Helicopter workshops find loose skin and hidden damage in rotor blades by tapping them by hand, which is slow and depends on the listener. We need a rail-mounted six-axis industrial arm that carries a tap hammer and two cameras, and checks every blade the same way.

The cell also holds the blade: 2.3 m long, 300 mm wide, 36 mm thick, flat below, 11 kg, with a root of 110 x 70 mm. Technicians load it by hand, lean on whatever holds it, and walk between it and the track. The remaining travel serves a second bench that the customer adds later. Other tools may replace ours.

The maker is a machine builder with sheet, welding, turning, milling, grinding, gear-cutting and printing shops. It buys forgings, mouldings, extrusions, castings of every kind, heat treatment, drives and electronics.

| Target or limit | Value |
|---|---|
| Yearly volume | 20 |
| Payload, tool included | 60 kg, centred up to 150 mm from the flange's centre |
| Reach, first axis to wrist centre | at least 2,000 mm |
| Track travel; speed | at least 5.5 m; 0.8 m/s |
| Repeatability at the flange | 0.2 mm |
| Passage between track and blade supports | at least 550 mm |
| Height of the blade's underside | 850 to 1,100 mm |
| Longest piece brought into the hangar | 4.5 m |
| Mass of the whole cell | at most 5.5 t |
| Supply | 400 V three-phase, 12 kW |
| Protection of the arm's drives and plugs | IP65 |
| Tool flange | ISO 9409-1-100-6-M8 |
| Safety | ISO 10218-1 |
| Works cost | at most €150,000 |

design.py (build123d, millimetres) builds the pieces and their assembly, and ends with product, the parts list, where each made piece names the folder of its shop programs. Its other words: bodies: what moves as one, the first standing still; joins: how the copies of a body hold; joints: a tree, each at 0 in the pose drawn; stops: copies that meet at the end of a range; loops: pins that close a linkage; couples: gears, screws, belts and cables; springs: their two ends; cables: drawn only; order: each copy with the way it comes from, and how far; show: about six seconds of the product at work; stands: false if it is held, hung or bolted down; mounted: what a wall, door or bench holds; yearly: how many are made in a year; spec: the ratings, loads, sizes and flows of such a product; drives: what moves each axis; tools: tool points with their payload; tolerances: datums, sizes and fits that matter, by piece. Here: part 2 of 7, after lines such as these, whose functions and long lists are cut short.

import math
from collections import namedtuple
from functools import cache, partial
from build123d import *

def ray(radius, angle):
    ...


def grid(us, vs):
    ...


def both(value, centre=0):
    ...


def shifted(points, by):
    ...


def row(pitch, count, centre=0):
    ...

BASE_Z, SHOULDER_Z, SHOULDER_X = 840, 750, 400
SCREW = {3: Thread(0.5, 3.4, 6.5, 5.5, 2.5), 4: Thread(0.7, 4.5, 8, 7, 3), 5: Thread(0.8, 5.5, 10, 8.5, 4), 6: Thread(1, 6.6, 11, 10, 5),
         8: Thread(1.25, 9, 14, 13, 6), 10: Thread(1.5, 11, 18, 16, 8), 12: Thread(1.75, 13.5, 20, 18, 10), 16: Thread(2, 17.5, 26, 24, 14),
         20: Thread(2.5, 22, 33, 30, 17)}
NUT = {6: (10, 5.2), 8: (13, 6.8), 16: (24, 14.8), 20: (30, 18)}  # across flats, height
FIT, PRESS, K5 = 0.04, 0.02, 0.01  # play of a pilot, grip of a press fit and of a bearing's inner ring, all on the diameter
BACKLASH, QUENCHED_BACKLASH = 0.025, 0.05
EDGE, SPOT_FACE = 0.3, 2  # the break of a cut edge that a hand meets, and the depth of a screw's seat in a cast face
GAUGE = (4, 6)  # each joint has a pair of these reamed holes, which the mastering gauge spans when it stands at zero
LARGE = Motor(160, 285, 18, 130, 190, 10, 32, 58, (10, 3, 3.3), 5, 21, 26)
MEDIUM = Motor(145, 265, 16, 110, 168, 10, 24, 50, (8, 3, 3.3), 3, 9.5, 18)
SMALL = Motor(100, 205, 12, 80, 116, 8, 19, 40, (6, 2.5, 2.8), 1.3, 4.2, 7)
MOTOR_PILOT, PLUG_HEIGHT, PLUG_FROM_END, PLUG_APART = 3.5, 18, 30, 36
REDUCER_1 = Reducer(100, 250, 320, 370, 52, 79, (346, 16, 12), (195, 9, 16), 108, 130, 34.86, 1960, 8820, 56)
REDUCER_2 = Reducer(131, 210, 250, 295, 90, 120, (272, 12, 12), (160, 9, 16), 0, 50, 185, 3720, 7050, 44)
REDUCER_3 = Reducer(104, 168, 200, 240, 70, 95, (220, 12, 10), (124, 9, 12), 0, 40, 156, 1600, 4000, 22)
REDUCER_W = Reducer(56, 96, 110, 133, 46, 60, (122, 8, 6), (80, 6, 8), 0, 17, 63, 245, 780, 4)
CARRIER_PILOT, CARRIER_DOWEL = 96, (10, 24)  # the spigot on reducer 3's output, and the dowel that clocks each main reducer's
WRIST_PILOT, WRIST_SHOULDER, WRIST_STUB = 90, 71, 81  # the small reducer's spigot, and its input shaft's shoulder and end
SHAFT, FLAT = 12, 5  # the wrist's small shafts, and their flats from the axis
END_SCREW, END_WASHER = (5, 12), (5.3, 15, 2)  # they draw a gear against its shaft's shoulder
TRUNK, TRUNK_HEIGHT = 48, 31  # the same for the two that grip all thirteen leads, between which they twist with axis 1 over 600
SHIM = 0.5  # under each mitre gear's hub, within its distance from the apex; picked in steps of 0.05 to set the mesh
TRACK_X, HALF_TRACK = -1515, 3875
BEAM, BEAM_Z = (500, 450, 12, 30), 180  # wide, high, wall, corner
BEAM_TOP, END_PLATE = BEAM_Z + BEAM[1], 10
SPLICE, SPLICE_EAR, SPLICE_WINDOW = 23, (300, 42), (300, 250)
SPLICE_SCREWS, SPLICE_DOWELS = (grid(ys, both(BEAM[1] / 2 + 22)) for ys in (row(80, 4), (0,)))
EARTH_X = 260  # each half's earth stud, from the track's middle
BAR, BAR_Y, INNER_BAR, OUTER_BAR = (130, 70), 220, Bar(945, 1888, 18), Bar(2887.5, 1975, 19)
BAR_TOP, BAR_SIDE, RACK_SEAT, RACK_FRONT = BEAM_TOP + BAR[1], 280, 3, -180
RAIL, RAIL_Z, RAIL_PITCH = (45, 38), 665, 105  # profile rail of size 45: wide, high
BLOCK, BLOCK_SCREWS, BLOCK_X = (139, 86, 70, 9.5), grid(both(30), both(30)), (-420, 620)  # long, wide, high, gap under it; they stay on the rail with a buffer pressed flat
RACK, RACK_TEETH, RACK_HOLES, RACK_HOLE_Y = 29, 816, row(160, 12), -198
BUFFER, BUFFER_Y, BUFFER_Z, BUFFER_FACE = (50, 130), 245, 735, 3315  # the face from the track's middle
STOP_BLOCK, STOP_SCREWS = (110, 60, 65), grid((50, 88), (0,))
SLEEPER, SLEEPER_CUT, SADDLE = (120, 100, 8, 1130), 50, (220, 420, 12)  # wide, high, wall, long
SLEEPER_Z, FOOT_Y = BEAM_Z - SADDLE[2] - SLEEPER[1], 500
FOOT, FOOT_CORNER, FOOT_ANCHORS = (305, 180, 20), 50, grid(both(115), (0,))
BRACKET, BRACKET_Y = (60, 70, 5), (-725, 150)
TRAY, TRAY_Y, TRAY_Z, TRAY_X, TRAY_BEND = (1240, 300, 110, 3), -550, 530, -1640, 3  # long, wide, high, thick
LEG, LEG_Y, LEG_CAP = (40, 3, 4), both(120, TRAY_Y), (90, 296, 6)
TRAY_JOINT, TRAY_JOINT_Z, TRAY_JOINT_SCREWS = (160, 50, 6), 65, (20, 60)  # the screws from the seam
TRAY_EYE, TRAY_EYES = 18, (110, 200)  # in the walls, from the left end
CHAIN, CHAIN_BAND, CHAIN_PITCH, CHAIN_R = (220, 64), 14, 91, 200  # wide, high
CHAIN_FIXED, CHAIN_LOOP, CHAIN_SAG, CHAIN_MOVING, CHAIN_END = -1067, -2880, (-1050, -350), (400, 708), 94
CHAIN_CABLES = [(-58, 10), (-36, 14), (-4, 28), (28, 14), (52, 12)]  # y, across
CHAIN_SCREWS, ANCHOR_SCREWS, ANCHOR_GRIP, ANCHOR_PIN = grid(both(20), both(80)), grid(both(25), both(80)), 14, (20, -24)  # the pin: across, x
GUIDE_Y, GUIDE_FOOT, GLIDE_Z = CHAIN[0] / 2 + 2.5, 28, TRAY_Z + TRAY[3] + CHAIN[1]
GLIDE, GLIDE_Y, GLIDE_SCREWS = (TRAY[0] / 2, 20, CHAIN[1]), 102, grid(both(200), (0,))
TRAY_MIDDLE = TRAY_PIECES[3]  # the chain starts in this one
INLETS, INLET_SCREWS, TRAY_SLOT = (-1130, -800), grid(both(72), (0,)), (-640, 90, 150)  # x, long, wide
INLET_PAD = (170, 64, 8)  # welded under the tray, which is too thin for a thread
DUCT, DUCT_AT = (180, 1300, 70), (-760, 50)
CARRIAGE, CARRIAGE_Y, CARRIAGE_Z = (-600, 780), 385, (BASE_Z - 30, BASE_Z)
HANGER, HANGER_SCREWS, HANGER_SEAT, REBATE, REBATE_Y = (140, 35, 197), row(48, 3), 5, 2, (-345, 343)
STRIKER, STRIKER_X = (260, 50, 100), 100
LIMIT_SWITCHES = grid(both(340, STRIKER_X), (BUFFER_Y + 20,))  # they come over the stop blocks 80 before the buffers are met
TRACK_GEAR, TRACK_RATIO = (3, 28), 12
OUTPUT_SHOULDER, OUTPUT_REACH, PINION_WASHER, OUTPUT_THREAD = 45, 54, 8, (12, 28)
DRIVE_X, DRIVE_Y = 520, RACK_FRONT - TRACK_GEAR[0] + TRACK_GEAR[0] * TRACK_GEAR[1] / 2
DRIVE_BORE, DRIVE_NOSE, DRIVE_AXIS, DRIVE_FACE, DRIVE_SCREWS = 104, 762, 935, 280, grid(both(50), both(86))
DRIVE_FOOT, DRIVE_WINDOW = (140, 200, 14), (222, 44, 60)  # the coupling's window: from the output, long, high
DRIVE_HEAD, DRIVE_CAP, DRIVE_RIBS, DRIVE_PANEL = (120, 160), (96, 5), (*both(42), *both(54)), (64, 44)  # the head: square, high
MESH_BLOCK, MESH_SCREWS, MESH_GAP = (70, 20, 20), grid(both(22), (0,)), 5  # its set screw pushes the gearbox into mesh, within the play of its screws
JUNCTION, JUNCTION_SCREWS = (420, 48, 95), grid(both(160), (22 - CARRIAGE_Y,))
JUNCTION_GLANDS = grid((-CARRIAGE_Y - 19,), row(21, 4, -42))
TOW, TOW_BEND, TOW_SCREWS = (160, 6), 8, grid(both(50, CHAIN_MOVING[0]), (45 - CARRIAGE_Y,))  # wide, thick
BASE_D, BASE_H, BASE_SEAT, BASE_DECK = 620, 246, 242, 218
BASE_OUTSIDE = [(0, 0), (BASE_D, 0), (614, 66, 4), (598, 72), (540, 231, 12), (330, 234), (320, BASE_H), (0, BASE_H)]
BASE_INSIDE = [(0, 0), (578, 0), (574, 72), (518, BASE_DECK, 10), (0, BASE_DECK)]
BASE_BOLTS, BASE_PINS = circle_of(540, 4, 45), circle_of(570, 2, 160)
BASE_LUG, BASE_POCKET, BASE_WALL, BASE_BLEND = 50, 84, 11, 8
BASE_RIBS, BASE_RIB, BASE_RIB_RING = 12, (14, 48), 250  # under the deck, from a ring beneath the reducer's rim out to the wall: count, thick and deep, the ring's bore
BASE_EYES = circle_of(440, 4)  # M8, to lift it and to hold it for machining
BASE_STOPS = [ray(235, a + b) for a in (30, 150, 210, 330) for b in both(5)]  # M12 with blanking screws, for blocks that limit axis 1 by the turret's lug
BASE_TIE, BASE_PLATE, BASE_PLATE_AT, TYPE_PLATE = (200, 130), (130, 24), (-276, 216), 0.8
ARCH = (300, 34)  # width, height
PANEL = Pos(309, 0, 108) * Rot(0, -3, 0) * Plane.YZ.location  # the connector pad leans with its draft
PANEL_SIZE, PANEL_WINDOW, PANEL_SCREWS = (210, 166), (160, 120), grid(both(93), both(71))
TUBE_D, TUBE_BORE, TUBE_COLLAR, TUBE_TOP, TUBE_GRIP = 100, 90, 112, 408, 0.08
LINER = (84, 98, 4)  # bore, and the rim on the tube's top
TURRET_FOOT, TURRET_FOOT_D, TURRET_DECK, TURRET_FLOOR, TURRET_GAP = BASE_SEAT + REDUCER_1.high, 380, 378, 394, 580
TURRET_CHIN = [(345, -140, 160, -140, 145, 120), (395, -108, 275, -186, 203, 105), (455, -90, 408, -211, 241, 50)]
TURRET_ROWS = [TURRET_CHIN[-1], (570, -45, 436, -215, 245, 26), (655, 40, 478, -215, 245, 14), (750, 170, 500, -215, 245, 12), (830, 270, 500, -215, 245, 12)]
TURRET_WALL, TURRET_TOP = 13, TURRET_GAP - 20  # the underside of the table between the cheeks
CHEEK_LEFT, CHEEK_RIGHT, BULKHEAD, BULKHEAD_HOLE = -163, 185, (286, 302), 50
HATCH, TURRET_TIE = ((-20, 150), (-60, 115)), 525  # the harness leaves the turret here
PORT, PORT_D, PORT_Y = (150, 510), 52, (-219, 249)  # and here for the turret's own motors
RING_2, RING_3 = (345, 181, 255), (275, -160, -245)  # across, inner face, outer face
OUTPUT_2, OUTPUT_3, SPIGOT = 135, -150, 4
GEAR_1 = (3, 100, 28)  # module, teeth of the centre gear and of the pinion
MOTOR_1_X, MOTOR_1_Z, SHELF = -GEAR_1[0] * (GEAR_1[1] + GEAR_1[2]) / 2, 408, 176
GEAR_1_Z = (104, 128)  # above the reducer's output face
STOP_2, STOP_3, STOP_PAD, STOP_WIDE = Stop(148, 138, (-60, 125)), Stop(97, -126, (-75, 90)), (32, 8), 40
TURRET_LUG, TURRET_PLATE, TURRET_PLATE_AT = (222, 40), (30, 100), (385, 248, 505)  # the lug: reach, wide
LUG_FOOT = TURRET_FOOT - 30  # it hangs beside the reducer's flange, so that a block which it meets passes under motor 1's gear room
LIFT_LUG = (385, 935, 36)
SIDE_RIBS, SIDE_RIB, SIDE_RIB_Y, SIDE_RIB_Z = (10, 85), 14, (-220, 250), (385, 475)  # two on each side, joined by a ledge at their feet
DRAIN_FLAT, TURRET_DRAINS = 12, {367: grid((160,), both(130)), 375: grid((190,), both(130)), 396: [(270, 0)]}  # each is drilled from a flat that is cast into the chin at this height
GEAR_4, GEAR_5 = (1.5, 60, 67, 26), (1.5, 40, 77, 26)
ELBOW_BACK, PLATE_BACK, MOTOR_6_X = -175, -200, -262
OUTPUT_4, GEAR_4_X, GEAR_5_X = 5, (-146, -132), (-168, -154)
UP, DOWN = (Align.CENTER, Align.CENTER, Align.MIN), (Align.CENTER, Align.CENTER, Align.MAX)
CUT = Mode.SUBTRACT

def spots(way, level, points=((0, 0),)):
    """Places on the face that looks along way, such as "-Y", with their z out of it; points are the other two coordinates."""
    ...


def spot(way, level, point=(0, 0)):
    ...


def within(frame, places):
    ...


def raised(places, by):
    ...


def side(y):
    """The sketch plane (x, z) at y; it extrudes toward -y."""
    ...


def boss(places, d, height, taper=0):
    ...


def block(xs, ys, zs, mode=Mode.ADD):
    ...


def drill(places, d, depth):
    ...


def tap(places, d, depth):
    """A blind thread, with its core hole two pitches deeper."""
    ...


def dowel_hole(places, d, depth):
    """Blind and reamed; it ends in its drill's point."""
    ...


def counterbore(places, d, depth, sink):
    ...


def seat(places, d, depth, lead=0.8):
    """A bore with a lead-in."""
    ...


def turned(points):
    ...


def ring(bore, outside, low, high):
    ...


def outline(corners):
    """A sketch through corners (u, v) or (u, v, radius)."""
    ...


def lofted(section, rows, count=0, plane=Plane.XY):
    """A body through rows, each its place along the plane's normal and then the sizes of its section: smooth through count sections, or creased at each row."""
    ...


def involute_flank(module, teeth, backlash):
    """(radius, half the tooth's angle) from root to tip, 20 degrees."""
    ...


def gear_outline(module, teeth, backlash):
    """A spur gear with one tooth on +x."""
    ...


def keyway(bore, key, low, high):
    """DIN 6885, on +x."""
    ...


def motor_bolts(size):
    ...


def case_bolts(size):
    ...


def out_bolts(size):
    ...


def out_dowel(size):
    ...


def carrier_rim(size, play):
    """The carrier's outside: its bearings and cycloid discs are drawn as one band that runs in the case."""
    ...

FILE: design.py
def make_reducer_case(size):
    start = 4 if size is REDUCER_W else 12 if size is REDUCER_1 else 8
    inside = size.carrier + 0.1
    if size is REDUCER_W:
        back = [(WRIST_PILOT - FIT, size.high), (WRIST_PILOT - FIT, size.high + 2.5, 0.5), (size.shaft + 0.06, size.high + 2.5), (size.shaft + 0.06, size.length + 1), (inside, size.length + 1)]
    else:
        end = size.high + 10 if size is REDUCER_1 else size.length - 3
        back = [(size.body - FIT, size.high), (size.body - FIT, end, 1), (inside, end)]
    with BuildPart() as case:
        add(turned([(inside, start), (size.body - FIT, start, 1), (size.body - FIT, size.low), (size.flange, size.low, 1), (size.flange, size.high, 1), *back, *carrier_rim(size, 0.1)[::-1]]))
        drill(spots("+Z", size.high, case_bolts(size)), SCREW[size.case_bolts[2]].clear, size.high - size.low)
    return case.part


def input_rim(size, play):
    """The input's outside within the carrier, with the collar that its bearings hold."""
    d, low = size.shaft + play, 0.45 * size.length - play / 2
    return [(d, low), (d, low + 6), (d + 10, low + 6), (d + 10, low + 16 + play), (d, low + 16 + play)]


def make_reducer_carrier(size):
    screw, rim = size.out_bolts[2], input_rim(size, 0.06)
    with BuildPart() as carrier:
        add(turned([(size.bore, 0), (size.carrier - FIT, 0, 0.8), *carrier_rim(size, -FIT), (size.carrier - FIT, size.length), (rim[0][0], size.length), *rim[::-1], (size.bore, rim[0][1])]))
        if size in (REDUCER_2, REDUCER_3):
            counterbore(spots("+Z", size.length, out_bolts(size)), screw, size.length, screw + 1)
        else:
            drill(spots("-Z", 0, out_bolts(size)), screw, 2 * screw)
        if size is not REDUCER_W:
            drill(spots("-Z", 0, out_dowel(size)), CARRIER_DOWEL[0] + 0.02, CARRIER_DOWEL[1] / 2 + 1)
        if size is REDUCER_3:
            add(turned([(0, -SPIGOT), (CARRIER_PILOT - FIT, -SPIGOT, 0.8), (CARRIER_PILOT - FIT, 0), (0, 0)]))
    return carrier.part


def make_reducer_input(size, motor, end):
    """The input shaft of a main reducer, bored for its motor."""
    rim = input_rim(size, 0)
    with BuildPart() as shaft:
        add(turned([(0, rim[0][1]), *rim, (size.shaft, end, 1), (motor.shaft + 0.02, end, 0.8), (motor.shaft + 0.02, end - motor.reach), (0, end - motor.reach)]))
        keyway(motor.shaft, motor.key, end - motor.reach, end)
    return shaft.part


def make_wrist_reducer_input():
    rim = input_rim(REDUCER_W, 0)
    with BuildPart() as shaft:
        add(turned([(0, rim[0][1]), *rim, (REDUCER_W.shaft, WRIST_SHOULDER), (SHAFT, WRIST_SHOULDER), (SHAFT, WRIST_STUB, 0.5), (0, WRIST_STUB)]))
        block((FLAT, SHAFT), both(SHAFT), (WRIST_SHOULDER, WRIST_STUB), CUT)
        drill([Pos(0, 0, WRIST_STUB)], *END_SCREW)
    return shaft.part


@cache
def mitre_teeth(size):
    """Its apex is the origin, its body lies along +z, and one tooth points to +x."""
    m, radius, lean = size.module, size.module * size.teeth / 2, math.sqrt(0.5)
    cone = radius / lean
    toe = 1 - size.face / cone
    flank = involute_flank(m, size.teeth / lean, BACKLASH * m)
    root, tip = (radius - 1.25 * m * lean, radius + 1.25 * m * lean), (radius + m * lean, radius - m * lean)

    def heel(r, angle):
        return Vector(r * lean * math.cos(angle / lean), r * lean * math.sin(angle / lean), 2 * radius - r * lean)

    gap = math.pi / size.teeth * lean
    edge = [(r, gap - a) for r, a in flank] + [(flank[3][0] + 0.3 * m, gap - flank[3][1] + 0.14 * m / cone)]
    wire = [heel(r, -a) for r, a in edge[::-1]] + [heel(r, a) for r, a in edge]
    near, far = ([p * (f * cone * cone / p.dot(heel(cone, 0))) for p in wire] for f in (toe - 0.06, 1.06))
    cutter = Solid(Shell([Face(Wire.make_polygon(corners)) for corners in (near, far, *([near[k - 1], near[k], far[k], far[k - 1]] for k in range(len(wire))))]))
    with BuildPart() as gear:
        add(turned([(0, size.front), (2 * root[0] * toe - 4, size.front), (2 * root[0] * toe - 2, root[1] * toe + 1), (2 * tip[0] * toe, tip[1] * toe), (2 * tip[0], tip[1]),
                    (2 * root[0] - 3, root[1] + 1.5), (size.hub, root[1] + 1.5), (size.hub, size.back - SHIM), (0, size.back - SHIM)]))
        with PolarLocations(0, size.teeth, 180 / size.teeth):
            add(cutter, mode=CUT, clean=False)
    return gear.part


def flatted(bore, flat):
    """The section of a bore with a flat on +x."""
    with BuildSketch() as sketch:
        Circle(bore / 2)
        with Locations((flat, 0)):
            Rectangle(bore, bore, align=(Align.MIN, Align.CENTER), mode=CUT)
    return sketch.sketch


def mitre_taps(size):
    return spots("+X", size.hub / 2, [(0, size.screw_at)] * bool(size.screw))


def make_mitre_gear(size, bore, flat):
    with BuildPart() as gear:
        add(mitre_teeth(size), clean=False)
        extrude(flatted(bore, flat), amount=size.back, mode=CUT, clean=False)
        for at in mitre_taps(size):
            add(at * ring(0, size.screw, -size.hub / 2, 0), mode=CUT, clean=False)
    return gear.part


def hollow_section(wide, high, wall, corner):
    with BuildSketch() as sketch:
        RectangleRounded(wide, high, corner)
        RectangleRounded(wide - 2 * wall, high - 2 * wall, corner - wall, mode=CUT)
    return sketch.sketch


def channel(wide, high, wall):
    """Its back lies on the x axis."""
    with BuildSketch() as sketch:
        Rectangle(wide, high, align=(Align.CENTER, Align.MIN))
        with Locations((0, wall)):
            Rectangle(wide - 2 * wall, high, align=(Align.CENTER, Align.MIN), mode=CUT)
    return sketch.sketch


def plate(long, wide, thick, corner=5):
    with BuildSketch() as sketch:
        RectangleRounded(long, wide, corner)
    extrude(sketch.sketch, amount=thick)


def make_beam():
    with BuildPart() as beam:
        extrude(Plane.YZ.offset(SPLICE) * hollow_section(*BEAM), amount=HALF_TRACK - SPLICE)
        chamfer(beam.faces().filter_by(Plane.YZ).edges(), EDGE)
        drill(spots("-Z", -BEAM[1] / 2, [(EARTH_X, 0)]), 12, BEAM[2])
    return beam.part


def make_end_plate():
    with BuildPart() as cap:
        plate(BEAM[0] - 16, BEAM[1] - 16, END_PLATE, BEAM[3] - 8)
        chamfer(cap.edges().group_by(Axis.Z)[-1], EDGE)
    return cap.part


def make_splice_plate():
    """It is welded on by z = 0, and y is up; its upper corners carry the bars."""
    (wide, high, _, corner), (ear, over) = BEAM, SPLICE_EAR
    right = [(ear / 2, -high / 2 - over, 12), (ear / 2, -high / 2, 4), (wide / 2, -high / 2, corner), (wide / 2, high / 2), (ear / 2, high / 2, 4), (ear / 2, high / 2 + over, 12)]
    with BuildPart() as splice:
        with BuildSketch():
            add(outline([*right, *((-c[0], *c[1:]) for c in right[::-1])]))
            RectangleRounded(*SPLICE_WINDOW, 40, mode=CUT)
        extrude(amount=SPLICE)
        chamfer(splice.edges().group_by(Axis.Z)[0], EDGE)
        drill(spots("+Z", SPLICE, SPLICE_SCREWS), SCREW[16].clear, SPLICE)
        drill(spots("+Z", SPLICE, SPLICE_DOWELS), 16, SPLICE)
    return splice.part


STOP_HOLES = [(s * (BUFFER_FACE + BUFFER[1] + x - OUTER_BAR.x), BAR_Y - BUFFER_Y) for s in (-1, 1) for x, _ in STOP_SCREWS]
LEDGE, RACK_SHOULDER = RAIL_Z - RAIL[0] / 2 - BEAM_TOP, RACK_FRONT - RACK + BAR_Y
RAIL_SCREWS = row(RAIL_PITCH, 2 * (INNER_BAR.holes + OUTER_BAR.holes))
RACK_SCREWS = sorted(x + u for size in (INNER_BAR, OUTER_BAR) for x in both(size.x) for u in RACK_HOLES)


def rail_bar(size, rack):
    """The rail's side is -y."""
    rail_z, floor = RAIL_Z - BEAM_TOP, BAR[1] - RACK_SEAT
    with BuildPart() as bar:
        Box(size.long, *BAR, align=UP)
        block(both(size.long / 2), (-BAR[0] / 2, BAR_Y - BAR_SIDE), (LEDGE, BAR[1]), CUT)
        tap(spots("-Y", BAR_Y - BAR_SIDE, grid(row(RAIL_PITCH, size.holes), (rail_z,))), 12, 22)
        if size is OUTER_BAR:
            tap(spots("+Z", BAR[1], STOP_HOLES), 12, 20)
        if rack:
            block(both(size.long / 2), (RACK_SHOULDER, BAR[0] / 2), (floor, BAR[1]), CUT)
            tap(spots("+Z", floor, grid(RACK_HOLES, (RACK_HOLE_Y + BAR_Y,))), 8, 16)
        chamfer(bar.edges().filter_by(Axis.X).filter_by(lambda edge: edge.center().Z > BAR[1] - 0.01 or abs(edge.center().Y) > BAR[0] / 2 - 0.01 and edge.center().Z > 0.01), EDGE)
    return bar.part


def make_rack_bar():
    return rail_bar(INNER_BAR, True)


def make_rail_bar():
    return rail_bar(INNER_BAR, False)


def make_outer_rack_bar():
    return rail_bar(OUTER_BAR, True)


def make_outer_rail_bar():
    return rail_bar(OUTER_BAR, False)


def rail_section(play=0):
    half, top = RAIL[0] / 2 + play, RAIL[1] + play
    right = [(half, 0), (half, 11), (half - 6, 17), (half - 6, 21), (half, 27 - play), (half, top - 4), (half - 4, top)]
    return outline([*right, *((-u, v) for u, v in right[::-1])])


def make_rail():
    with BuildPart() as rail:
        extrude(Plane.YZ * rail_section(), amount=HALF_TRACK - 5, both=True)
        counterbore(spots("+Z", RAIL[1], grid(RAIL_SCREWS, (0,))), 12, RAIL[1], 17)
    return rail.part


def make_rail_block():
    long, wide, high, gap = BLOCK
    with BuildPart() as slider:
        block(both(long / 2 - 20), both(wide / 2), (gap, high))
        block(both(long / 2), both(wide / 2 - 1), (gap, high - 2))  # end caps with wipers
        extrude(Plane.YZ * rail_section(0.04), amount=long, both=True, mode=CUT)
        drill(spots("+Z", high, BLOCK_SCREWS), 10, 17)
    return slider.part


def make_rack():
    """y = 0 is the pitch line, with a gap at x = 0."""
    m = TRACK_GEAR[0]
    pitch, lean = math.pi * m, math.tan(math.radians(20))
    root, tip = pitch / 4 - 1.25 * m * lean + 0.03, pitch / 4 + m * lean + 0.03
    teeth = [(x + u, v) for x in row(pitch, RACK_TEETH + 1) for u, v in ((-tip, m), (-root, -1.25 * m), (root, -1.25 * m), (tip, m))][2:-2]
    ends, back = (teeth[0][0], teeth[-1][0]), -1.5 * m
    with BuildPart() as rack:
        block(ends, (m - RACK, back), (0, RACK))
        counterbore(spots("+Z", RACK, grid([x + TRACK_X - RACK_X for x in RACK_SCREWS], (RACK_HOLE_Y - RACK_Y,))), 8, RACK, 9)
        extrude(Face(Wire.make_polygon([(ends[1], back), *teeth[::-1], (ends[0], back)])), amount=RACK, dir=(0, 0, 1), clean=False)
    return rack.part


RACK_Y = DRIVE_Y - TRACK_GEAR[0] * TRACK_GEAR[1] / 2
RACK_X = DRIVE_X + round((TRACK_X - DRIVE_X) / (math.pi * TRACK_GEAR[0])) * math.pi * TRACK_GEAR[0]


def make_stop_block():
    long, wide, high = STOP_BLOCK
    with BuildPart() as stop:
        block((0, long), both(wide / 2), (0, high))
        counterbore(spots("+Z", high, STOP_SCREWS), 12, high, 13)
        tap(spots("-X", 0, [(0, BUFFER_Z - BAR_TOP)]), 12, 24)
    return stop.part


def make_buffer():
    d, long = BUFFER
    return turned([(0, -20), (12, -20, 0.6), (12, 0), (d, 0), (d, long - 16), (d - 10, long, 4), (0, long)])


def break_ends(section):
    """Of a sawn length along y."""
    ends = section.faces().filter_by(lambda face: abs(face.normal_at().Y) > 0.5)
    chamfer(ends.edges(), EDGE)


def make_sleeper():
    wide, high, wall, long = SLEEPER
    with BuildPart() as sleeper:
        extrude(Plane.XZ * channel(wide, high, wall), amount=long / 2, both=True)
        for s in (-1, 1):
            split(bisect_by=Plane((0, s * long / 2, 0), z_dir=(0, s, math.tan(math.radians(SLEEPER_CUT)))), keep=Keep.BOTTOM)
        break_ends(sleeper)
        drill(spots("-Z", 0, grid((0,), both(FOOT_Y))), SCREW[20].clear, wall)
    return sleeper.part


def make_saddle():
    with BuildPart() as saddle:
        plate(*SADDLE)
        chamfer(saddle.faces().filter_by(Plane.XY).edges(), EDGE)
    return saddle.part


def make_foot_plate():
    with BuildPart() as foot:
        with BuildSketch() as plan:
            Rectangle(*FOOT[:2])
            chamfer(plan.vertices(), FOOT_CORNER)
        extrude(amount=FOOT[2])
        chamfer(foot.edges().group_by(Axis.Z)[-1], EDGE)
        drill(spots("+Z", FOOT[2], FOOT_ANCHORS), SCREW[16].clear, FOOT[2])
        drill(spots("+Z", FOOT[2]), 20, FOOT[2])
    return foot.part


def make_levelling_spindle():
    high = SLEEPER_Z - FOOT[2] - NUT[20][1]
    return turned([(0, -18), (20, -18, 1), (20, 0), (110, 0), (110, 10, 2), (80, 12), (80, high - 4, 2), (20, high - 4), (20, high + 85, 1), (0, high + 85)])


def make_anchor(high):
    """What stands above the floor; the wedge in the concrete is left off"""
    with BuildPart() as anchor:
        Cylinder(8, high, align=UP)
        chamfer(anchor.edges().sort_by(Axis.Z)[-1], 1.5)
    return anchor.part


def make_tray_arm():
    """Back up, at z = 0."""
    with BuildPart() as arm:
        extrude(side(BRACKET_Y[1]) * Rot(0, 0, 180) * channel(*BRACKET), amount=BRACKET_Y[1] - BRACKET_Y[0])
        split(bisect_by=Plane((0, BRACKET_Y[0], 0), z_dir=(0, -1, -1)), keep=Keep.BOTTOM)
        break_ends(arm)
    return arm.part


def make_tray_leg():
    with BuildPart() as leg:
        extrude(hollow_section(LEG[0], *LEG), amount=TRAY_Z - LEG_CAP[2] - BEAM_Z)
    return leg.part


def make_leg_cap():
    with BuildPart() as cap:
        plate(*LEG_CAP)
    return cap.part


def bent_strip(corners, thick, radius):
    """The section of a bent sheet, thick to the left of the corners (u, v), which meet at right angles."""
    points = [Vector(*c) for c in corners]
    ways = [(b - a).normalized() for a, b in zip(points, points[1:])]
    lefts = [Vector(-w.Y, w.X) * thick for w in ways]
    near, far = [corners[0]], [tuple(points[0] + lefts[0])[:2]]
    for k in range(1, len(ways)):
        turns_left = ways[k - 1].cross(ways[k]).Z > 0
        near.append((*corners[k], radius + thick * turns_left))
        far.append((*tuple(points[k] + lefts[k - 1] + lefts[k])[:2], radius + thick * (not turns_left)))
    return outline([*near, corners[-1], tuple(points[-1] + lefts[-1])[:2], *far[::-1]])


def cut_edges(strip, thick):
    """The edges of a bent strip along x that its blank's outline leaves: at its ends, and at the tips of its legs."""
    tips = strip.faces().filter_by(GeomType.PLANE).filter_by(lambda face: abs(min(edge.length for edge in face.edges()) - thick) < 0.01)
    return list({*strip.faces().filter_by(Plane.YZ).edges(), *tips.edges()})


TRAY_HOLES = shifted(ANCHOR_SCREWS, (CHAIN_FIXED - TRAY_MIDDLE, 0)) + [p for at in grid(both(GLIDE[0] / 2), both(GLIDE_Y)) for p in shifted(GLIDE_SCREWS, at)]
JOINT_HOLES = [(s * x, 0) for s in (-1, 1) for x in TRAY_JOINT_SCREWS]
GUIDE_SECTION = [(0, TRAY[2] - TRAY[3]), (0, 0), (GUIDE_FOOT, 0)]
TRAY_SECTION = [(-TRAY[1] / 2, TRAY[2]), (-TRAY[1] / 2, 0), (TRAY[1] / 2, 0), (TRAY[1] / 2, TRAY[2])]


def make_tray():
    long, _, _, thick = TRAY
    with BuildPart() as tray:
        extrude(Plane.YZ * bent_strip(TRAY_SECTION, thick, TRAY_BEND), amount=long / 2, both=True)
        chamfer(cut_edges(tray.part, thick), EDGE)
        with BuildSketch():
            with Locations((TRAY_SLOT[0] - TRAY_MIDDLE, 0)):
                RectangleRounded(*TRAY_SLOT[1:], 20)
        extrude(amount=thick, mode=CUT)
        drill(spots("+Z", thick, TRAY_HOLES), SCREW[6].clear, thick)
        drill(spots("+Y", TRAY[1] / 2, [(x - math.copysign(long / 2, x), TRAY_JOINT_Z) for x, _ in JOINT_HOLES]), SCREW[6].clear, TRAY[1])
        drill(spots("+Y", TRAY[1] / 2, [(x - long / 2, TRAY_JOINT_Z) for x in TRAY_EYES]), TRAY_EYE, TRAY[1])
    return tray.part


def make_tray_joint():
    with BuildPart() as joint:
        plate(*TRAY_JOINT)
        drill(spots("+Z", TRAY_JOINT[2], JOINT_HOLES), 6, TRAY_JOINT[2])
    return joint.part


def make_chain_guide():
    with BuildPart() as guide:
        extrude(Plane.YZ * bent_strip(GUIDE_SECTION, TRAY[3], TRAY_BEND), amount=TRAY[0] / 2, both=True)
        chamfer(cut_edges(guide.part, TRAY[3]), EDGE)
    return guide.part


def make_glide_bar():
    with BuildPart() as bar:
        Box(GLIDE[0] - 1, *GLIDE[1:], align=UP)
        chamfer(bar.edges().filter_by(Axis.Y).group_by(Axis.Z)[-1], 3)
        drill(spots("-Z", 0, GLIDE_SCREWS), 6, 20)
    return bar.part


def make_slot_bush():
    _, long, wide = TRAY_SLOT
    with BuildPart() as bush:
        plate(long + 10, wide + 10, 3, 25)
        with BuildSketch():
            RectangleRounded(long + 0.4, wide + 0.4, 20.2)
        extrude(amount=-8)
        with BuildSketch():
            RectangleRounded(long - 6, wide - 6, 17)
        extrude(amount=8, both=True, mode=CUT)
    return bush.part


def make_inlet_pad():
    with BuildPart() as pad:
        plate(*INLET_PAD, 8)
        drill(spots("+Z", INLET_PAD[2], INLET_SCREWS), 6, INLET_PAD[2])
    return pad.part


@cache
def chain_line():
    """The chain's middle in (x, z): along the tray, round the loop, down toward its lower run and up to the carriage."""
    low = TRAY_Z + TRAY[3] + CHAIN[1] / 2
    centre, glide, (end, high) = Vector(CHAIN_LOOP, low + CHAIN_R), low + CHAIN[1] + 0.5, CHAIN_MOVING
    leaves = centre + Vector(*ray(CHAIN_R, 74))
    with BuildLine() as line:
        Line((CHAIN_FIXED, low), (CHAIN_LOOP, low))
        ThreePointArc((CHAIN_LOOP, low), centre - Vector(CHAIN_R, 0), leaves)
        Spline(leaves, (CHAIN_SAG[0], glide), tangents=[ray(1, -16), (1, 0)])
        Line((CHAIN_SAG[0], glide), (CHAIN_SAG[1], glide))
        Spline((CHAIN_SAG[1], glide), (end - 45, high), tangents=[(1, 0), (1, 0)])
        Line((end - 45, high), (end + 45, high))
    return line.wire()


CHAIN_TAPS = spots("+Z", CHAIN_MOVING[1] + CHAIN[1] / 2, [(CHAIN_MOVING[0] + u, v) for u, v in CHAIN_SCREWS])


def chain_end(x, z):
    """An end bracket, whose comb grips the cables."""
    block(both(CHAIN_END / 2, x), both(CHAIN[0] / 2 + 2), both(CHAIN[1] / 2, z))
    for y, d in CHAIN_CABLES:
        drill(spots("+X", x + CHAIN_END / 2, [(y, z)]), d + 0.5, CHAIN_END)


def make_chain_anchor():
    """The chain's fixed end, on whose two pins its first link hangs."""
    wide, high = CHAIN
    with BuildPart() as anchor:
        chain_end(0, high / 2)
        for s in (-1, 1):
            block((-CHAIN_END / 2, 0), (s * (wide / 2 - CHAIN_BAND), s * wide), (0, high), CUT)
        for way, s in (("-Y", -1), ("+Y", 1)):
            boss(spots(way, s * (wide / 2 - CHAIN_BAND), [(ANCHOR_PIN[1], high / 2)]), ANCHOR_PIN[0], CHAIN_BAND)
        counterbore(spots("+Z", high, ANCHOR_SCREWS), 6, high, high - ANCHOR_GRIP)
    return anchor.part


def chain_links(heights):
    """The side bands and cross bars that lie between two heights."""
    line, (wide, high) = chain_line(), CHAIN
    count = round(line.length / CHAIN_PITCH)
    pins = [line @ (k / count) for k in range(count + 1)]
    links = [Location((a + b) / 2, math.degrees(math.atan2((b - a).Y, (b - a).X))) for a, b in zip(pins, pins[1:])]
    half, waist = (pins[1] - pins[0]).length / 2, high / 2 - 9
    edge = lambda s: [(link * Pos(u, s * v)).position for link in links for u, v in ((1 - half, waist), (12 - half, high / 2), (half - 12, high / 2))]
    band = Face(Wire.make_polygon([*edge(1), *edge(-1)[::-1]])) & Face(Wire.make_polygon([(x, z) for x, zs in zip(both(HALF_TRACK), (heights, heights[::-1])) for z in zs]))
    bands = [Solid.extrude(side(y) * band.face(), (0, -CHAIN_BAND, 0)) for y in (wide / 2, CHAIN_BAND - wide / 2)]
    places = [link * Pos(0, v) for link in links[1:-1] for v in both(high / 2 - 7)]
    return bands + [Solid.make_box(30, 8, wide - 2 * CHAIN_BAND, Plane(Plane.XZ.location * at * Pos(-15, -4, CHAIN_BAND - wide / 2))) for at in places
                    if heights[0] + 6 < at.position.Y < heights[1] - 6]


def make_lower_run():
    with BuildPart() as chain:
        add(chain_links((0, GLIDE_Z + 0.1)), clean=False)
        drill(spots("+Y", CHAIN[0] / 2, [(CHAIN_FIXED + ANCHOR_PIN[1], GLIDE_Z - CHAIN[1] / 2)]), ANCHOR_PIN[0] + 0.2, CHAIN[0])
    return chain.part


def make_energy_chain():
    with BuildPart() as end:
        chain_end(*CHAIN_MOVING)
        drill(CHAIN_TAPS, 8, 16)
    with BuildPart() as chain:
        add([*chain_links((GLIDE_Z + 0.2, HALF_TRACK)), end.solid()], clean=False)
    return chain.part


def make_inlet(hood):
    """A heavy-duty connector of size 24B: its housing on the tray, with one gland, and its hood, with two. It hangs toward +z."""
    with BuildPart() as inlet:
        plate(166, 60, 7, 8)
        with BuildSketch():
            RectangleRounded(126, 56, 8)
        extrude(amount=70)
        with BuildSketch(Plane.XY.offset(70)):
            RectangleRounded(120, 52, 8)
        extrude(amount=hood, taper=3)
        block(both(30), both(34), (58, 84))  # locking lever
        boss(spots("+Z", 68 + hood, [(-24, 0), (24, 0)]), 40, 26)
        boss(spots("-Y", -26, [(0, 32)]), 44, 22)
        drill(spots("+Z", 7, INLET_SCREWS), SCREW[6].clear, 7)
    return inlet.part


def make_floor_duct():
    with BuildPart() as duct:
        extrude(Plane.XZ * Pos(0, DUCT[2] / 2) * hollow_section(DUCT[0], DUCT[2], 2, 4), amount=DUCT[1] / 2, both=True)
    return duct.part


def make_air_unit():
    """Filter, regulator and gauge on a clip for the tray's leg."""
    # It serves tools that take air; this one takes none, and the hoses are left out
    with BuildPart() as unit:
        extrude(Pos(0, 0, -25) * hollow_section(LEG[0] + 8, LEG[0] + 8, 4, LEG[2] + 4), amount=50)
        block((-40, 0), both(LEG[0] / 2), (-26, 26), CUT)
        block((LEG[0] / 2 + 2, 250), both(32), both(32))
        add(Pos(100, 0, 0) * turned([(0, -95), (40, -95, 10), (58, -30), (58, 85, 6), (44, 90), (44, 135, 4), (0, 135)]))
        add(Pos(195, 0, 0) * turned([(0, -80), (40, -80, 10), (58, -30), (58, 50, 6), (0, 50)]))
        boss(spots("-Y", -30, [(100, 0)]), 48, 26)
    return unit.part


HANGER_Y, HANGER_Z = BAR_SIDE + BLOCK[2] - HANGER_SEAT + HANGER[1] / 2, CARRIAGE_Z[0] + REBATE
HANGER_HOLES = [(x + u, y) for x in BLOCK_X for u in HANGER_SCREWS for y in both(HANGER_Y)]
STRIKER_SCREWS = grid(both(90), (0,))
STRIKER_HOLES = [(STRIKER_X + u, y) for u, _ in STRIKER_SCREWS for y in both(BUFFER_Y)]
DRIVE_HOLES = [(DRIVE_X + u, DRIVE_Y + v) for u, v in DRIVE_SCREWS]
MESH_AT = (DRIVE_X, DRIVE_Y + DRIVE_FOOT[1] / 2 + MESH_GAP + MESH_BLOCK[1] / 2)


CARRIAGE_CHAMFERS = (REBATE + 0.5, 0.5)  # below and above; the rebates leave 0.5 of the lower one along the sides


def carriage_plan(inset=0):
    with BuildSketch() as plan:
        with Locations((sum(CARRIAGE) / 2, 0)):
            RectangleRounded(CARRIAGE[1] - CARRIAGE[0] - 2 * inset, 2 * (CARRIAGE_Y - inset), 15 - inset)
    return plan.sketch


def make_carriage_plate():
    thick = CARRIAGE_Z[1] - CARRIAGE_Z[0]
    with BuildPart() as table:
        extrude(carriage_plan(), amount=thick)
        for face, size in zip((0, -1), CARRIAGE_CHAMFERS):
            chamfer(table.edges().group_by(Axis.Z)[face], size)
        for wall, edge in zip(REBATE_Y, both(CARRIAGE_Y)):
            block(CARRIAGE, (wall, edge), (0, REBATE), CUT)
        chamfer(table.edges().group_by(Axis.Z)[0].filter_by(Axis.X), EDGE)
        drill(spots("+Z", thick, [(DRIVE_X, DRIVE_Y)]), DRIVE_BORE, thick)
        chamfer(table.edges().filter_by(GeomType.CIRCLE).filter_by(lambda edge: abs(2 * edge.radius - DRIVE_BORE) < 0.01), EDGE)
        counterbore(spots("+Z", thick, HANGER_HOLES + STRIKER_HOLES), 12, thick, 13)
        for points, d in ((BASE_BOLTS, 20), (DRIVE_HOLES, 10), (JUNCTION_SCREWS + TOW_SCREWS + shifted(MESH_SCREWS, MESH_AT), 8), (LIMIT_SWITCHES, 12)):
            drill(spots("+Z", thick, points), d, thick)
        dowel_hole(spots("+Z", thick, BASE_PINS), 16, 20)
    return table.part

HANGER_BLOCK, HANGER_SHOULDER = shifted(BLOCK_SCREWS, (0, RAIL_Z - HANGER_Z)), RAIL_Z + BLOCK[1] / 2 - HANGER_Z


def make_hanger():
    with BuildPart() as hanger:
        Box(*HANGER, align=DOWN)
        block(both(HANGER[0] / 2), (HANGER[1] / 2 - HANGER_SEAT, HANGER[1] / 2), (-HANGER[2], HANGER_SHOULDER), CUT)
        counterbore(spots("-Y", -HANGER[1] / 2, HANGER_BLOCK), 10, HANGER[1], 9)
        tap(spots("+Z", 0, grid(HANGER_SCREWS, (0,))), 12, 22)
    return hanger.part


def make_striker():
    with BuildPart() as striker:
        Box(*STRIKER, align=DOWN)
        tap(spots("+Z", 0, STRIKER_SCREWS), 12, 22)
    return striker.part


def make_mesh_block():
    with BuildPart() as piece:
        Box(*MESH_BLOCK, align=UP)
        drill(spots("+Z", MESH_BLOCK[2], MESH_SCREWS), SCREW[8].clear, MESH_BLOCK[2])
        drill(spots("+Y", MESH_BLOCK[1] / 2, [(0, DRIVE_FOOT[2] / 2 + 1)]), 8, MESH_BLOCK[1])
    return piece.part


GEARBOX_AXIS, GEARBOX_NOSE = DRIVE_AXIS - CARRIAGE_Z[1], DRIVE_NOSE - CARRIAGE_Z[1]
GEARBOX_INPUT = spot("+X", 0, (0, GEARBOX_AXIS))


def output_rim(play):
    return [(OUTPUT_SHOULDER + play, GEARBOX_NOSE - 6), (OUTPUT_SHOULDER + play, 20 - play / 2), (60 + play, 20 - play / 2), (60 + play, GEARBOX_AXIS + 12 + play / 2), (0, GEARBOX_AXIS + 12 + play / 2)]


def gearbox_input_rim(play):
    return [(0, 30.5 - play), (40 + play, 30.5 - play), (40 + play, 120 - play / 2), (60 + play, 120 - play / 2), (60 + play, 150 + play / 2), (40 + play, 150 + play / 2)]


def make_gearbox_case():
    """Its foot lies on z = 0, round the upright output."""
    face = GEARBOX_INPUT * Pos(0, 0, DRIVE_FACE)
    with BuildPart() as case:
        plate(*DRIVE_FOOT, 12)
        with BuildSketch():
            RectangleRounded(DRIVE_HEAD[0], DRIVE_HEAD[0], 3)
        extrude(amount=DRIVE_HEAD[1])
        boss(spots("+Z", DRIVE_HEAD[1]), *DRIVE_CAP)
        for x in DRIVE_RIBS:
            block(both(3, x), both(DRIVE_HEAD[0] / 2 + 6), (DRIVE_FOOT[2], DRIVE_HEAD[1] - 24))
        block(both(DRIVE_PANEL[0] / 2), both(DRIVE_HEAD[0] / 2 + 3), both(DRIVE_PANEL[1] / 2, GEARBOX_AXIS + 16))
        boss(spots("-Z", 0), 100, -GEARBOX_NOSE - 4)
        add(GEARBOX_INPUT * turned([(0, 50), (76, 50), (76, 62), (128, 62, 3), (128, DRIVE_FACE - 10), (0, DRIVE_FACE - 10)]))
        for start, long in ((75, 26), (DRIVE_FACE - 30, 30)):
            with BuildSketch(Plane(GEARBOX_INPUT).offset(start)):
                RectangleRounded(MEDIUM.square, MEDIUM.square, 12)
            extrude(amount=long)
        add(turned([(0, GEARBOX_NOSE - 6), *output_rim(0.08)]), mode=CUT)
        add(GEARBOX_INPUT * turned([*gearbox_input_rim(0.08), (40.08, DRIVE_FACE), (0, DRIVE_FACE)]), mode=CUT)
        with BuildSketch(Plane.XZ):
            with Locations((DRIVE_WINDOW[0], GEARBOX_AXIS)):
                RectangleRounded(*DRIVE_WINDOW[1:], 10)
        extrude(amount=MEDIUM.square, both=True, mode=CUT)
        seat([face], MEDIUM.pilot, MOTOR_PILOT + 1)
        drill(within(face, spots("+Z", 0, motor_bolts(MEDIUM))), 10, 18)
        drill(spots("+Z", DRIVE_FOOT[2], DRIVE_SCREWS), SCREW[10].clear, DRIVE_FOOT[2])
    return case.part


OUTPUT_END = GEARBOX_NOSE - OUTPUT_REACH


def make_gearbox_output():
    d = LARGE.shaft + PRESS
    with BuildPart() as shaft:
        add(turned([(0, OUTPUT_END), (d, OUTPUT_END, 0.8), (d, GEARBOX_NOSE - 6), *output_rim(0)]))
        block((0, LARGE.shaft / 2 + LARGE.key[1]), both(LARGE.key[0] / 2 - 0.02), (OUTPUT_END + 4, GEARBOX_NOSE - 10))
        drill(spots("-Z", OUTPUT_END), *OUTPUT_THREAD)
    return shaft.part


def make_pinion_washer():
    return ring(SCREW[OUTPUT_THREAD[0]].clear, OUTPUT_SHOULDER, 0, PINION_WASHER)


def make_gearbox_input():
    end = DRIVE_FACE - 6
    with BuildPart() as shaft:
        add(turned([*gearbox_input_rim(0), (40, end, 1), (MEDIUM.shaft + 0.02, end, 0.8), (MEDIUM.shaft + 0.02, end - MEDIUM.reach), (0, end - MEDIUM.reach)]))
        keyway(MEDIUM.shaft, MEDIUM.key, end - MEDIUM.reach, end)
    return shaft.part


def make_junction_box():
    """It hangs on the carriage's front edge by two lugs; z = 0 is the carriage's top."""
    long, deep, high = JUNCTION
    with BuildPart() as box:
        for start, thick, inset in ((1, deep - 12, 3), (deep - 11, 11, 0)):  # the box and its lid
            with BuildSketch(side(-CARRIAGE_Y - start)):
                with Locations((0, 6 - high / 2)):
                    RectangleRounded(long - 2 * inset, high - 2 * inset, 14)
            extrude(amount=thick)
        for x, y in JUNCTION_SCREWS:
            block(both(15, x), (-CARRIAGE_Y - 10, y + 14), (0, 3))
        drill(spots("+Z", 3, JUNCTION_SCREWS), SCREW[8].clear, 3)
        boss(spots("+X", long / 2 - 3, JUNCTION_GLANDS), 18, 23)
    return box.part


TOW_SECTION = [(TRAY_Y - CHAIN[0] / 2 - 5, CHAIN_MOVING[1] + CHAIN[1] / 2), (-CARRIAGE_Y - 10, CHAIN_MOVING[1] + CHAIN[1] / 2), (-CARRIAGE_Y - 10, CARRIAGE_Z[1]), (75 - CARRIAGE_Y, CARRIAGE_Z[1])]
TOW_CHAIN = [(u, TRAY_Y + v) for u, v in CHAIN_SCREWS]


def make_tow_arm():
    wide, thick = TOW
    with BuildPart() as tow:
        extrude(Plane.YZ * bent_strip(TOW_SECTION, thick, TOW_BEND), amount=wide / 2, both=True)
        chamfer(cut_edges(tow.part, thick), EDGE)
        drill(spots("-Z", TOW_SECTION[0][1], TOW_CHAIN), SCREW[8].clear, thick)
        drill(spots("-Z", CARRIAGE_Z[1], [(x - CHAIN_MOVING[0], y) for x, y in TOW_SCREWS]), SCREW[8].clear, thick)
    return tow.part


BASE_PLATE_SEAT = spot("-Y", BASE_PLATE_AT[0] - 1, (0, BASE_PLATE_AT[1])) * Rot(-12, 0, 0)
BASE_STOP_Z, BASE_TIE_SEAT = BASE_OUTSIDE[5][1] + 2, spot("-Z", BASE_TIE[1], (BASE_TIE[0], 0))


@cache
def base_outside():
    with BuildPart() as body:
        add(turned(BASE_OUTSIDE))
        fillet(body.edges().filter_by(GeomType.CIRCLE).filter_by(lambda edge: abs(2 * edge.radius - BASE_OUTSIDE[5][0]) < 0.01), BASE_BLEND)
        with BuildSketch():
            Polygon((240, -118), (318, -113), (318, 113), (240, 118), align=None)
        extrude(amount=198, taper=3)
        split(bisect_by=Plane(PANEL), keep=Keep.BOTTOM)
        with Locations(*spots("+Z", BASE_LUG, [(x * 1.04, y * 1.04) for x, y in BASE_BOLTS])):
            Cone(BASE_POCKET / 2, BASE_POCKET / 2 + 10, 200, align=UP, mode=CUT)
        with BuildSketch(Plane(BASE_PLATE_SEAT)):
            RectangleRounded(BASE_PLATE[0] + 6, BASE_PLATE[1] + 6, 5)
        extrude(amount=-14)
        boss(spots("+Z", BASE_DECK, BASE_STOPS), 30, BASE_STOP_Z - BASE_DECK)
    return body.part


@cache
def base_room():
    with BuildPart() as room:
        add(turned(BASE_INSIDE))
        thick, deep = BASE_RIB
        with BuildSketch(Plane.XY.offset(BASE_DECK)) as ribs:
            with PolarLocations(0, BASE_RIBS, 180 / BASE_RIBS):
                Rectangle(BASE_D / 2, thick, align=(Align.MIN, Align.CENTER))
            Circle(BASE_RIB_RING / 2 + thick)
            fillet([v for v in ribs.sketch_local.vertices() if math.hypot(v.X, v.Y) < BASE_D / 3], BASE_BLEND)
            Circle(BASE_RIB_RING / 2, mode=CUT)
        extrude(amount=-deep, mode=CUT)
        with Locations(*spots("+Z", 0, [(x * 1.04, y * 1.04) for x, y in BASE_BOLTS])):
            Cone(BASE_POCKET / 2 + BASE_WALL - 2, BASE_POCKET / 2 + BASE_WALL + 9, BASE_DECK + 10, align=UP, mode=CUT)
        with Locations(*BASE_PINS):
            Cone(24, 22, 36, align=UP, mode=CUT)
        with Locations((BASE_TIE[0], 0, BASE_TIE[1])):
            Cone(11, 14, BASE_DECK - BASE_TIE[1], align=UP, mode=CUT)
        with BuildSketch(Plane(PANEL)):
            RectangleRounded(*PANEL_WINDOW, 12)
        extrude(amount=-90)
        with BuildSketch(Plane.XZ):
            with BuildLine():
                ThreePointArc((-ARCH[0] / 2, 0), (0, ARCH[1]), (ARCH[0] / 2, 0))
                Line((ARCH[0] / 2, 0), (-ARCH[0] / 2, 0))
            make_face()
        extrude(amount=BASE_D / 2 + 10, both=True)
    return room.part


def make_base():
    with BuildPart() as base:
        add(base_outside())
        add(base_room(), mode=CUT)
        seat([Pos(0, 0, BASE_H)], REDUCER_1.carrier, BASE_H - BASE_SEAT)
        drill([Pos(0, 0, BASE_SEAT)], TUBE_COLLAR + 1, 4)
        drill([Pos(0, 0, BASE_SEAT)], TUBE_D, BASE_SEAT - BASE_DECK)
        counterbore(spots("-Z", BASE_DECK, out_bolts(REDUCER_1)), 16, BASE_SEAT - BASE_DECK, SPOT_FACE)
        counterbore(spots("+Z", BASE_LUG, BASE_BOLTS), 20, BASE_LUG, SPOT_FACE)
        dowel_hole(spots("-Z", 0, BASE_PINS), 16, 23)
        drill(spots("+Z", BASE_SEAT, BASE_EYES), 8, BASE_SEAT - BASE_DECK)
        tap(within(PANEL, spots("+Z", 0, PANEL_SCREWS)), 6, 12)
        drill(spots("+Z", BASE_STOP_Z, BASE_STOPS), 12, BASE_STOP_Z - BASE_DECK)
        tap([BASE_TIE_SEAT], 8, 10)
        tap([BASE_PLATE_SEAT], 6, 9)
        dowel_hole(spots("+Z", BASE_SEAT, out_dowel(REDUCER_1)), CARRIER_DOWEL[0], CARRIER_DOWEL[1] / 2)
        dowel_hole(spots("+Z", BASE_OUTSIDE[5][1], [(0, -TURRET_LUG[0] + 10)]), *GAUGE)
    return base.part


CABLE_TUBE = [(TUBE_BORE, BASE_DECK, 1.5), (TUBE_D + TUBE_GRIP, BASE_DECK, 1), (TUBE_D + TUBE_GRIP, BASE_SEAT - 4), (TUBE_COLLAR, BASE_SEAT - 4), (TUBE_COLLAR, BASE_SEAT),
              (TUBE_D, BASE_SEAT), (TUBE_D, TUBE_TOP - 4), (TUBE_D - 3, TUBE_TOP), (TUBE_BORE, TUBE_TOP, 1.5)]


def make_cable_tube():
    return turned(CABLE_TUBE)


def make_tube_liner():
    bore, rim, high = LINER
    return turned([(bore, BASE_DECK - 3, 1.5), (TUBE_BORE + 0.1, BASE_DECK - 3, 0.5), (TUBE_BORE + 0.1, TUBE_TOP), (rim, TUBE_TOP), (rim, TUBE_TOP + high, 1), (bore, TUBE_TOP + high, 2)])


def make_type_plate(size):
    with BuildPart() as label:
        plate(*size, TYPE_PLATE, 2)
        if size is BASE_PLATE:
            drill(spots("+Z", TYPE_PLATE), SCREW[6].clear, TYPE_PLATE)
    return label.part


def make_centre_gear():
    size, rim, tip = REDUCER_1, input_rim(REDUCER_1, 0), GEAR_1[0] * (GEAR_1[1] + 2)
    with BuildPart() as gear:
        add(turned([(size.bore, rim[0][1]), *rim, (size.shaft, GEAR_1_Z[0]), (tip, GEAR_1_Z[0]), (tip, GEAR_1_Z[1]), (size.bore, GEAR_1_Z[1])]))
        cut_teeth(*GEAR_1[:2], *GEAR_1_Z, BACKLASH)
    return gear.part


def pinion_blank(module, teeth, motor, low, high, play=0.02):
    """A motor's pinion, in the motor's own frame: a hub on the shaft, and teeth from low to high."""
    hub, tip, bore = min(motor.shaft + 22, module * (teeth - 3) - 0.5), module * (teeth + 2), motor.shaft + play
    relief = [(motor.shaft + 9, high, 0.8), (motor.shaft + 9, motor.reach + 2), (bore, motor.reach + 2)] if high > motor.reach + 12 else [(bore, high, 0.8)]
    return [(bore, 6, 0.8), (hub, 6, 1), (hub, low), (tip, low), (tip, high), *relief]


PINION_1 = (GEAR_1[0], GEAR_1[2], LARGE, MOTOR_1_Z - BASE_SEAT - GEAR_1_Z[1] - 1, MOTOR_1_Z - BASE_SEAT - GEAR_1_Z[0] + 1)
PINION_4 = (GEAR_4[0], GEAR_4[3], SMALL, GEAR_4_X[0] - PLATE_BACK - 1, GEAR_4_X[1] - PLATE_BACK + 1)
PINION_5 = (GEAR_5[0], GEAR_5[3], SMALL, GEAR_5_X[0] - PLATE_BACK - 1, GEAR_5_X[1] - PLATE_BACK + 1)
PINION_SCREW_Z = 32


def cut_teeth(module, teeth, low, high, backlash=QUENCHED_BACKLASH):
    """Puts a toothed rim in the place of the blank's."""
    rim = module * (teeth - 3)
    add(ring(rim, module * (teeth + 4), low, high), mode=CUT)
    extrude(Plane.XY.offset(low) * Face(gear_outline(module, teeth, backlash), [Wire.make_circle(rim / 2)]), amount=high - low, dir=(0, 0, 1))


def pinion_tap(module, teeth, motor, low, high):
    return spot("-X", -motor.shaft / 2 - 11, (0, min(PINION_SCREW_Z, low - 14)))


def motor_pinion(module, teeth, motor, low, high, backlash=QUENCHED_BACKLASH):
    with BuildPart() as pinion:
        add(turned(pinion_blank(module, teeth, motor, low, high)))
        keyway(motor.shaft, motor.key, 6, high)
        drill([pinion_tap(module, teeth, motor, low, high)], 6, 13)
        cut_teeth(module, teeth, low, high, backlash)
    return pinion.part


WASHER_SEAT = PINION_1[4] - PINION_WASHER
LARGE_PINION_BLANK = [*pinion_blank(*PINION_1, play=0)[:-1], (OUTPUT_SHOULDER + 1, PINION_1[4], 0.8), (OUTPUT_SHOULDER + 1, WASHER_SEAT), (LARGE.shaft, WASHER_SEAT)]


def make_large_pinion():
    module, teeth, motor, low, high = PINION_1
    with BuildPart() as pinion:
        add(turned(LARGE_PINION_BLANK))
        keyway(motor.shaft, motor.key, 6, WASHER_SEAT)
        cut_teeth(module, teeth, low, high, BACKLASH)
    return pinion.part


def make_pinion_4():
    return motor_pinion(*PINION_4)


def make_pinion_5():
    return motor_pinion(*PINION_5)


def stop_seats(size):
    return [spot(way, s * STOP_WIDE / 2, (size.y, -size.radius)) for way, s in (("+X", 1), ("-X", -1))]


def stop_lugs(size, ys):
    """On the link that turns, about its axis."""
    face, tip = STOP_WIDE / 2 + STOP_PAD[1], size.radius + STOP_PAD[0] / 2
    with BuildPart() as lugs:
        with BuildSketch(side(ys[1])):
            for s, end in zip((-1, 1), size.span):
                corners = [(s * face, -tip), (s * (face + 24), 8 - tip, 6), (s * (face + 40), 80 - tip), (s * face, 70 - tip)]
                add(Rot(0, 0, end + s) * outline(corners[::s]))
        extrude(amount=ys[1] - ys[0])
    return lugs.part


def turret_section(back, front, left, right, radius):
    return [(front, left, radius), (front, right, radius), (back, right, radius), (back, left, radius)]


SHOULDER = (SHOULDER_X, SHOULDER_Z)
JOINT_2, JOINT_3 = spot("+Y", OUTPUT_2, SHOULDER), spot("-Y", OUTPUT_3, SHOULDER)
TURRET_BOLTS = [p for p in case_bolts(REDUCER_1) if math.dist(p, (MOTOR_1_X, 0)) > 40]
TURRET_GREASE = spots("+Z", MOTOR_1_Z, grid((-112,), (100, -100)))
DRAINS = [at for z, points in TURRET_DRAINS.items() for at in spots("+Z", z, points)]
PORTS = [spot("-Y", PORT_Y[0], PORT), spot("+Y", PORT_Y[1], PORT)]
TURRET_PLATE_SEAT, TURRET_TIE_SEAT = spot("+Y", TURRET_PLATE_AT[1], TURRET_PLATE_AT[::2]), spot("+X", -TRUNK_HEIGHT, (0, TURRET_TIE))


@cache
def turret_outside():
    with BuildPart() as cheeks:
        add(lofted(turret_section, TURRET_ROWS, 7))
        with BuildSketch(Plane.YZ):
            with Locations(((CHEEK_LEFT + CHEEK_RIGHT) / 2, TURRET_GAP + 300)):
                RectangleRounded(CHEEK_RIGHT - CHEEK_LEFT, 600, 40)
        extrude(amount=700, both=True, mode=CUT)
        for (d, inner, outer), joint, output in ((RING_2, JOINT_2, OUTPUT_2), (RING_3, JOINT_3, OUTPUT_3)):
            low, high = abs(inner - output), abs(outer - output)
            add(joint * turned([(0, low), (d, low, 5), (d - 4, high, 5), (0, high)]))
        boss(raised(PORTS, -14), PORT_D + 20, 14)
        block(both(STOP_WIDE / 2, SHOULDER_X), (STOP_2.y - 18, CHEEK_RIGHT), (TURRET_TOP, SHOULDER_Z - STOP_2.radius + 17))
        with BuildSketch(Plane(TURRET_PLATE_SEAT)):
            RectangleRounded(TURRET_PLATE[0] + 6, TURRET_PLATE[1] + 6, 5)
        extrude(amount=-14)
        with BuildSketch(side(RING_2[2] - 12)):
            with Locations(LIFT_LUG[:2]):
                Circle(LIFT_LUG[2] / 2)
                Rectangle(LIFT_LUG[2], 30, align=(Align.CENTER, Align.MAX))
        extrude(amount=16)
    with BuildPart() as body:
        add(turned([(0, TURRET_FOOT), (TURRET_FOOT_D, TURRET_FOOT), (TURRET_FOOT_D, TURRET_FOOT + 34, 5), (340, TURRET_DECK + 10, 6), (0, TURRET_DECK + 12)]))
        with Locations((MOTOR_1_X, 0, TURRET_FOOT)):
            Cone(62, 68, MOTOR_1_Z - TURRET_FOOT, align=UP)
        with BuildPart() as shelf:
            with BuildSketch(Plane.XY.offset(MOTOR_1_Z)):
                with Locations((MOTOR_1_X, 0)):
                    RectangleRounded(SHELF, SHELF, 22)
            extrude(amount=-26)
            chamfer(shelf.edges().group_by(Axis.Z)[-1], EDGE)
        boss(raised(TURRET_GREASE, -30), 28, 30)
        block((0, TURRET_LUG[0]), both(TURRET_LUG[1] / 2), (TURRET_FOOT, TURRET_FOOT + 30))
        block((TURRET_FOOT_D / 2 + 2, TURRET_LUG[0]), both(TURRET_LUG[1] / 2), (LUG_FOOT, TURRET_FOOT))
        add(lofted(turret_section, TURRET_CHIN))
        with Locations(*DRAINS):
            Cone(DRAIN_FLAT / 2 + 2, DRAIN_FLAT / 2, 12, align=DOWN, mode=CUT)
        for x in SIDE_RIBS:
            block(both(SIDE_RIB / 2, x), SIDE_RIB_Y, SIDE_RIB_Z)
        block(SIDE_RIBS, SIDE_RIB_Y, (SIDE_RIB_Z[0], SIDE_RIB_Z[0] + SIDE_RIB))
        add(cheeks.part)
    return body.part
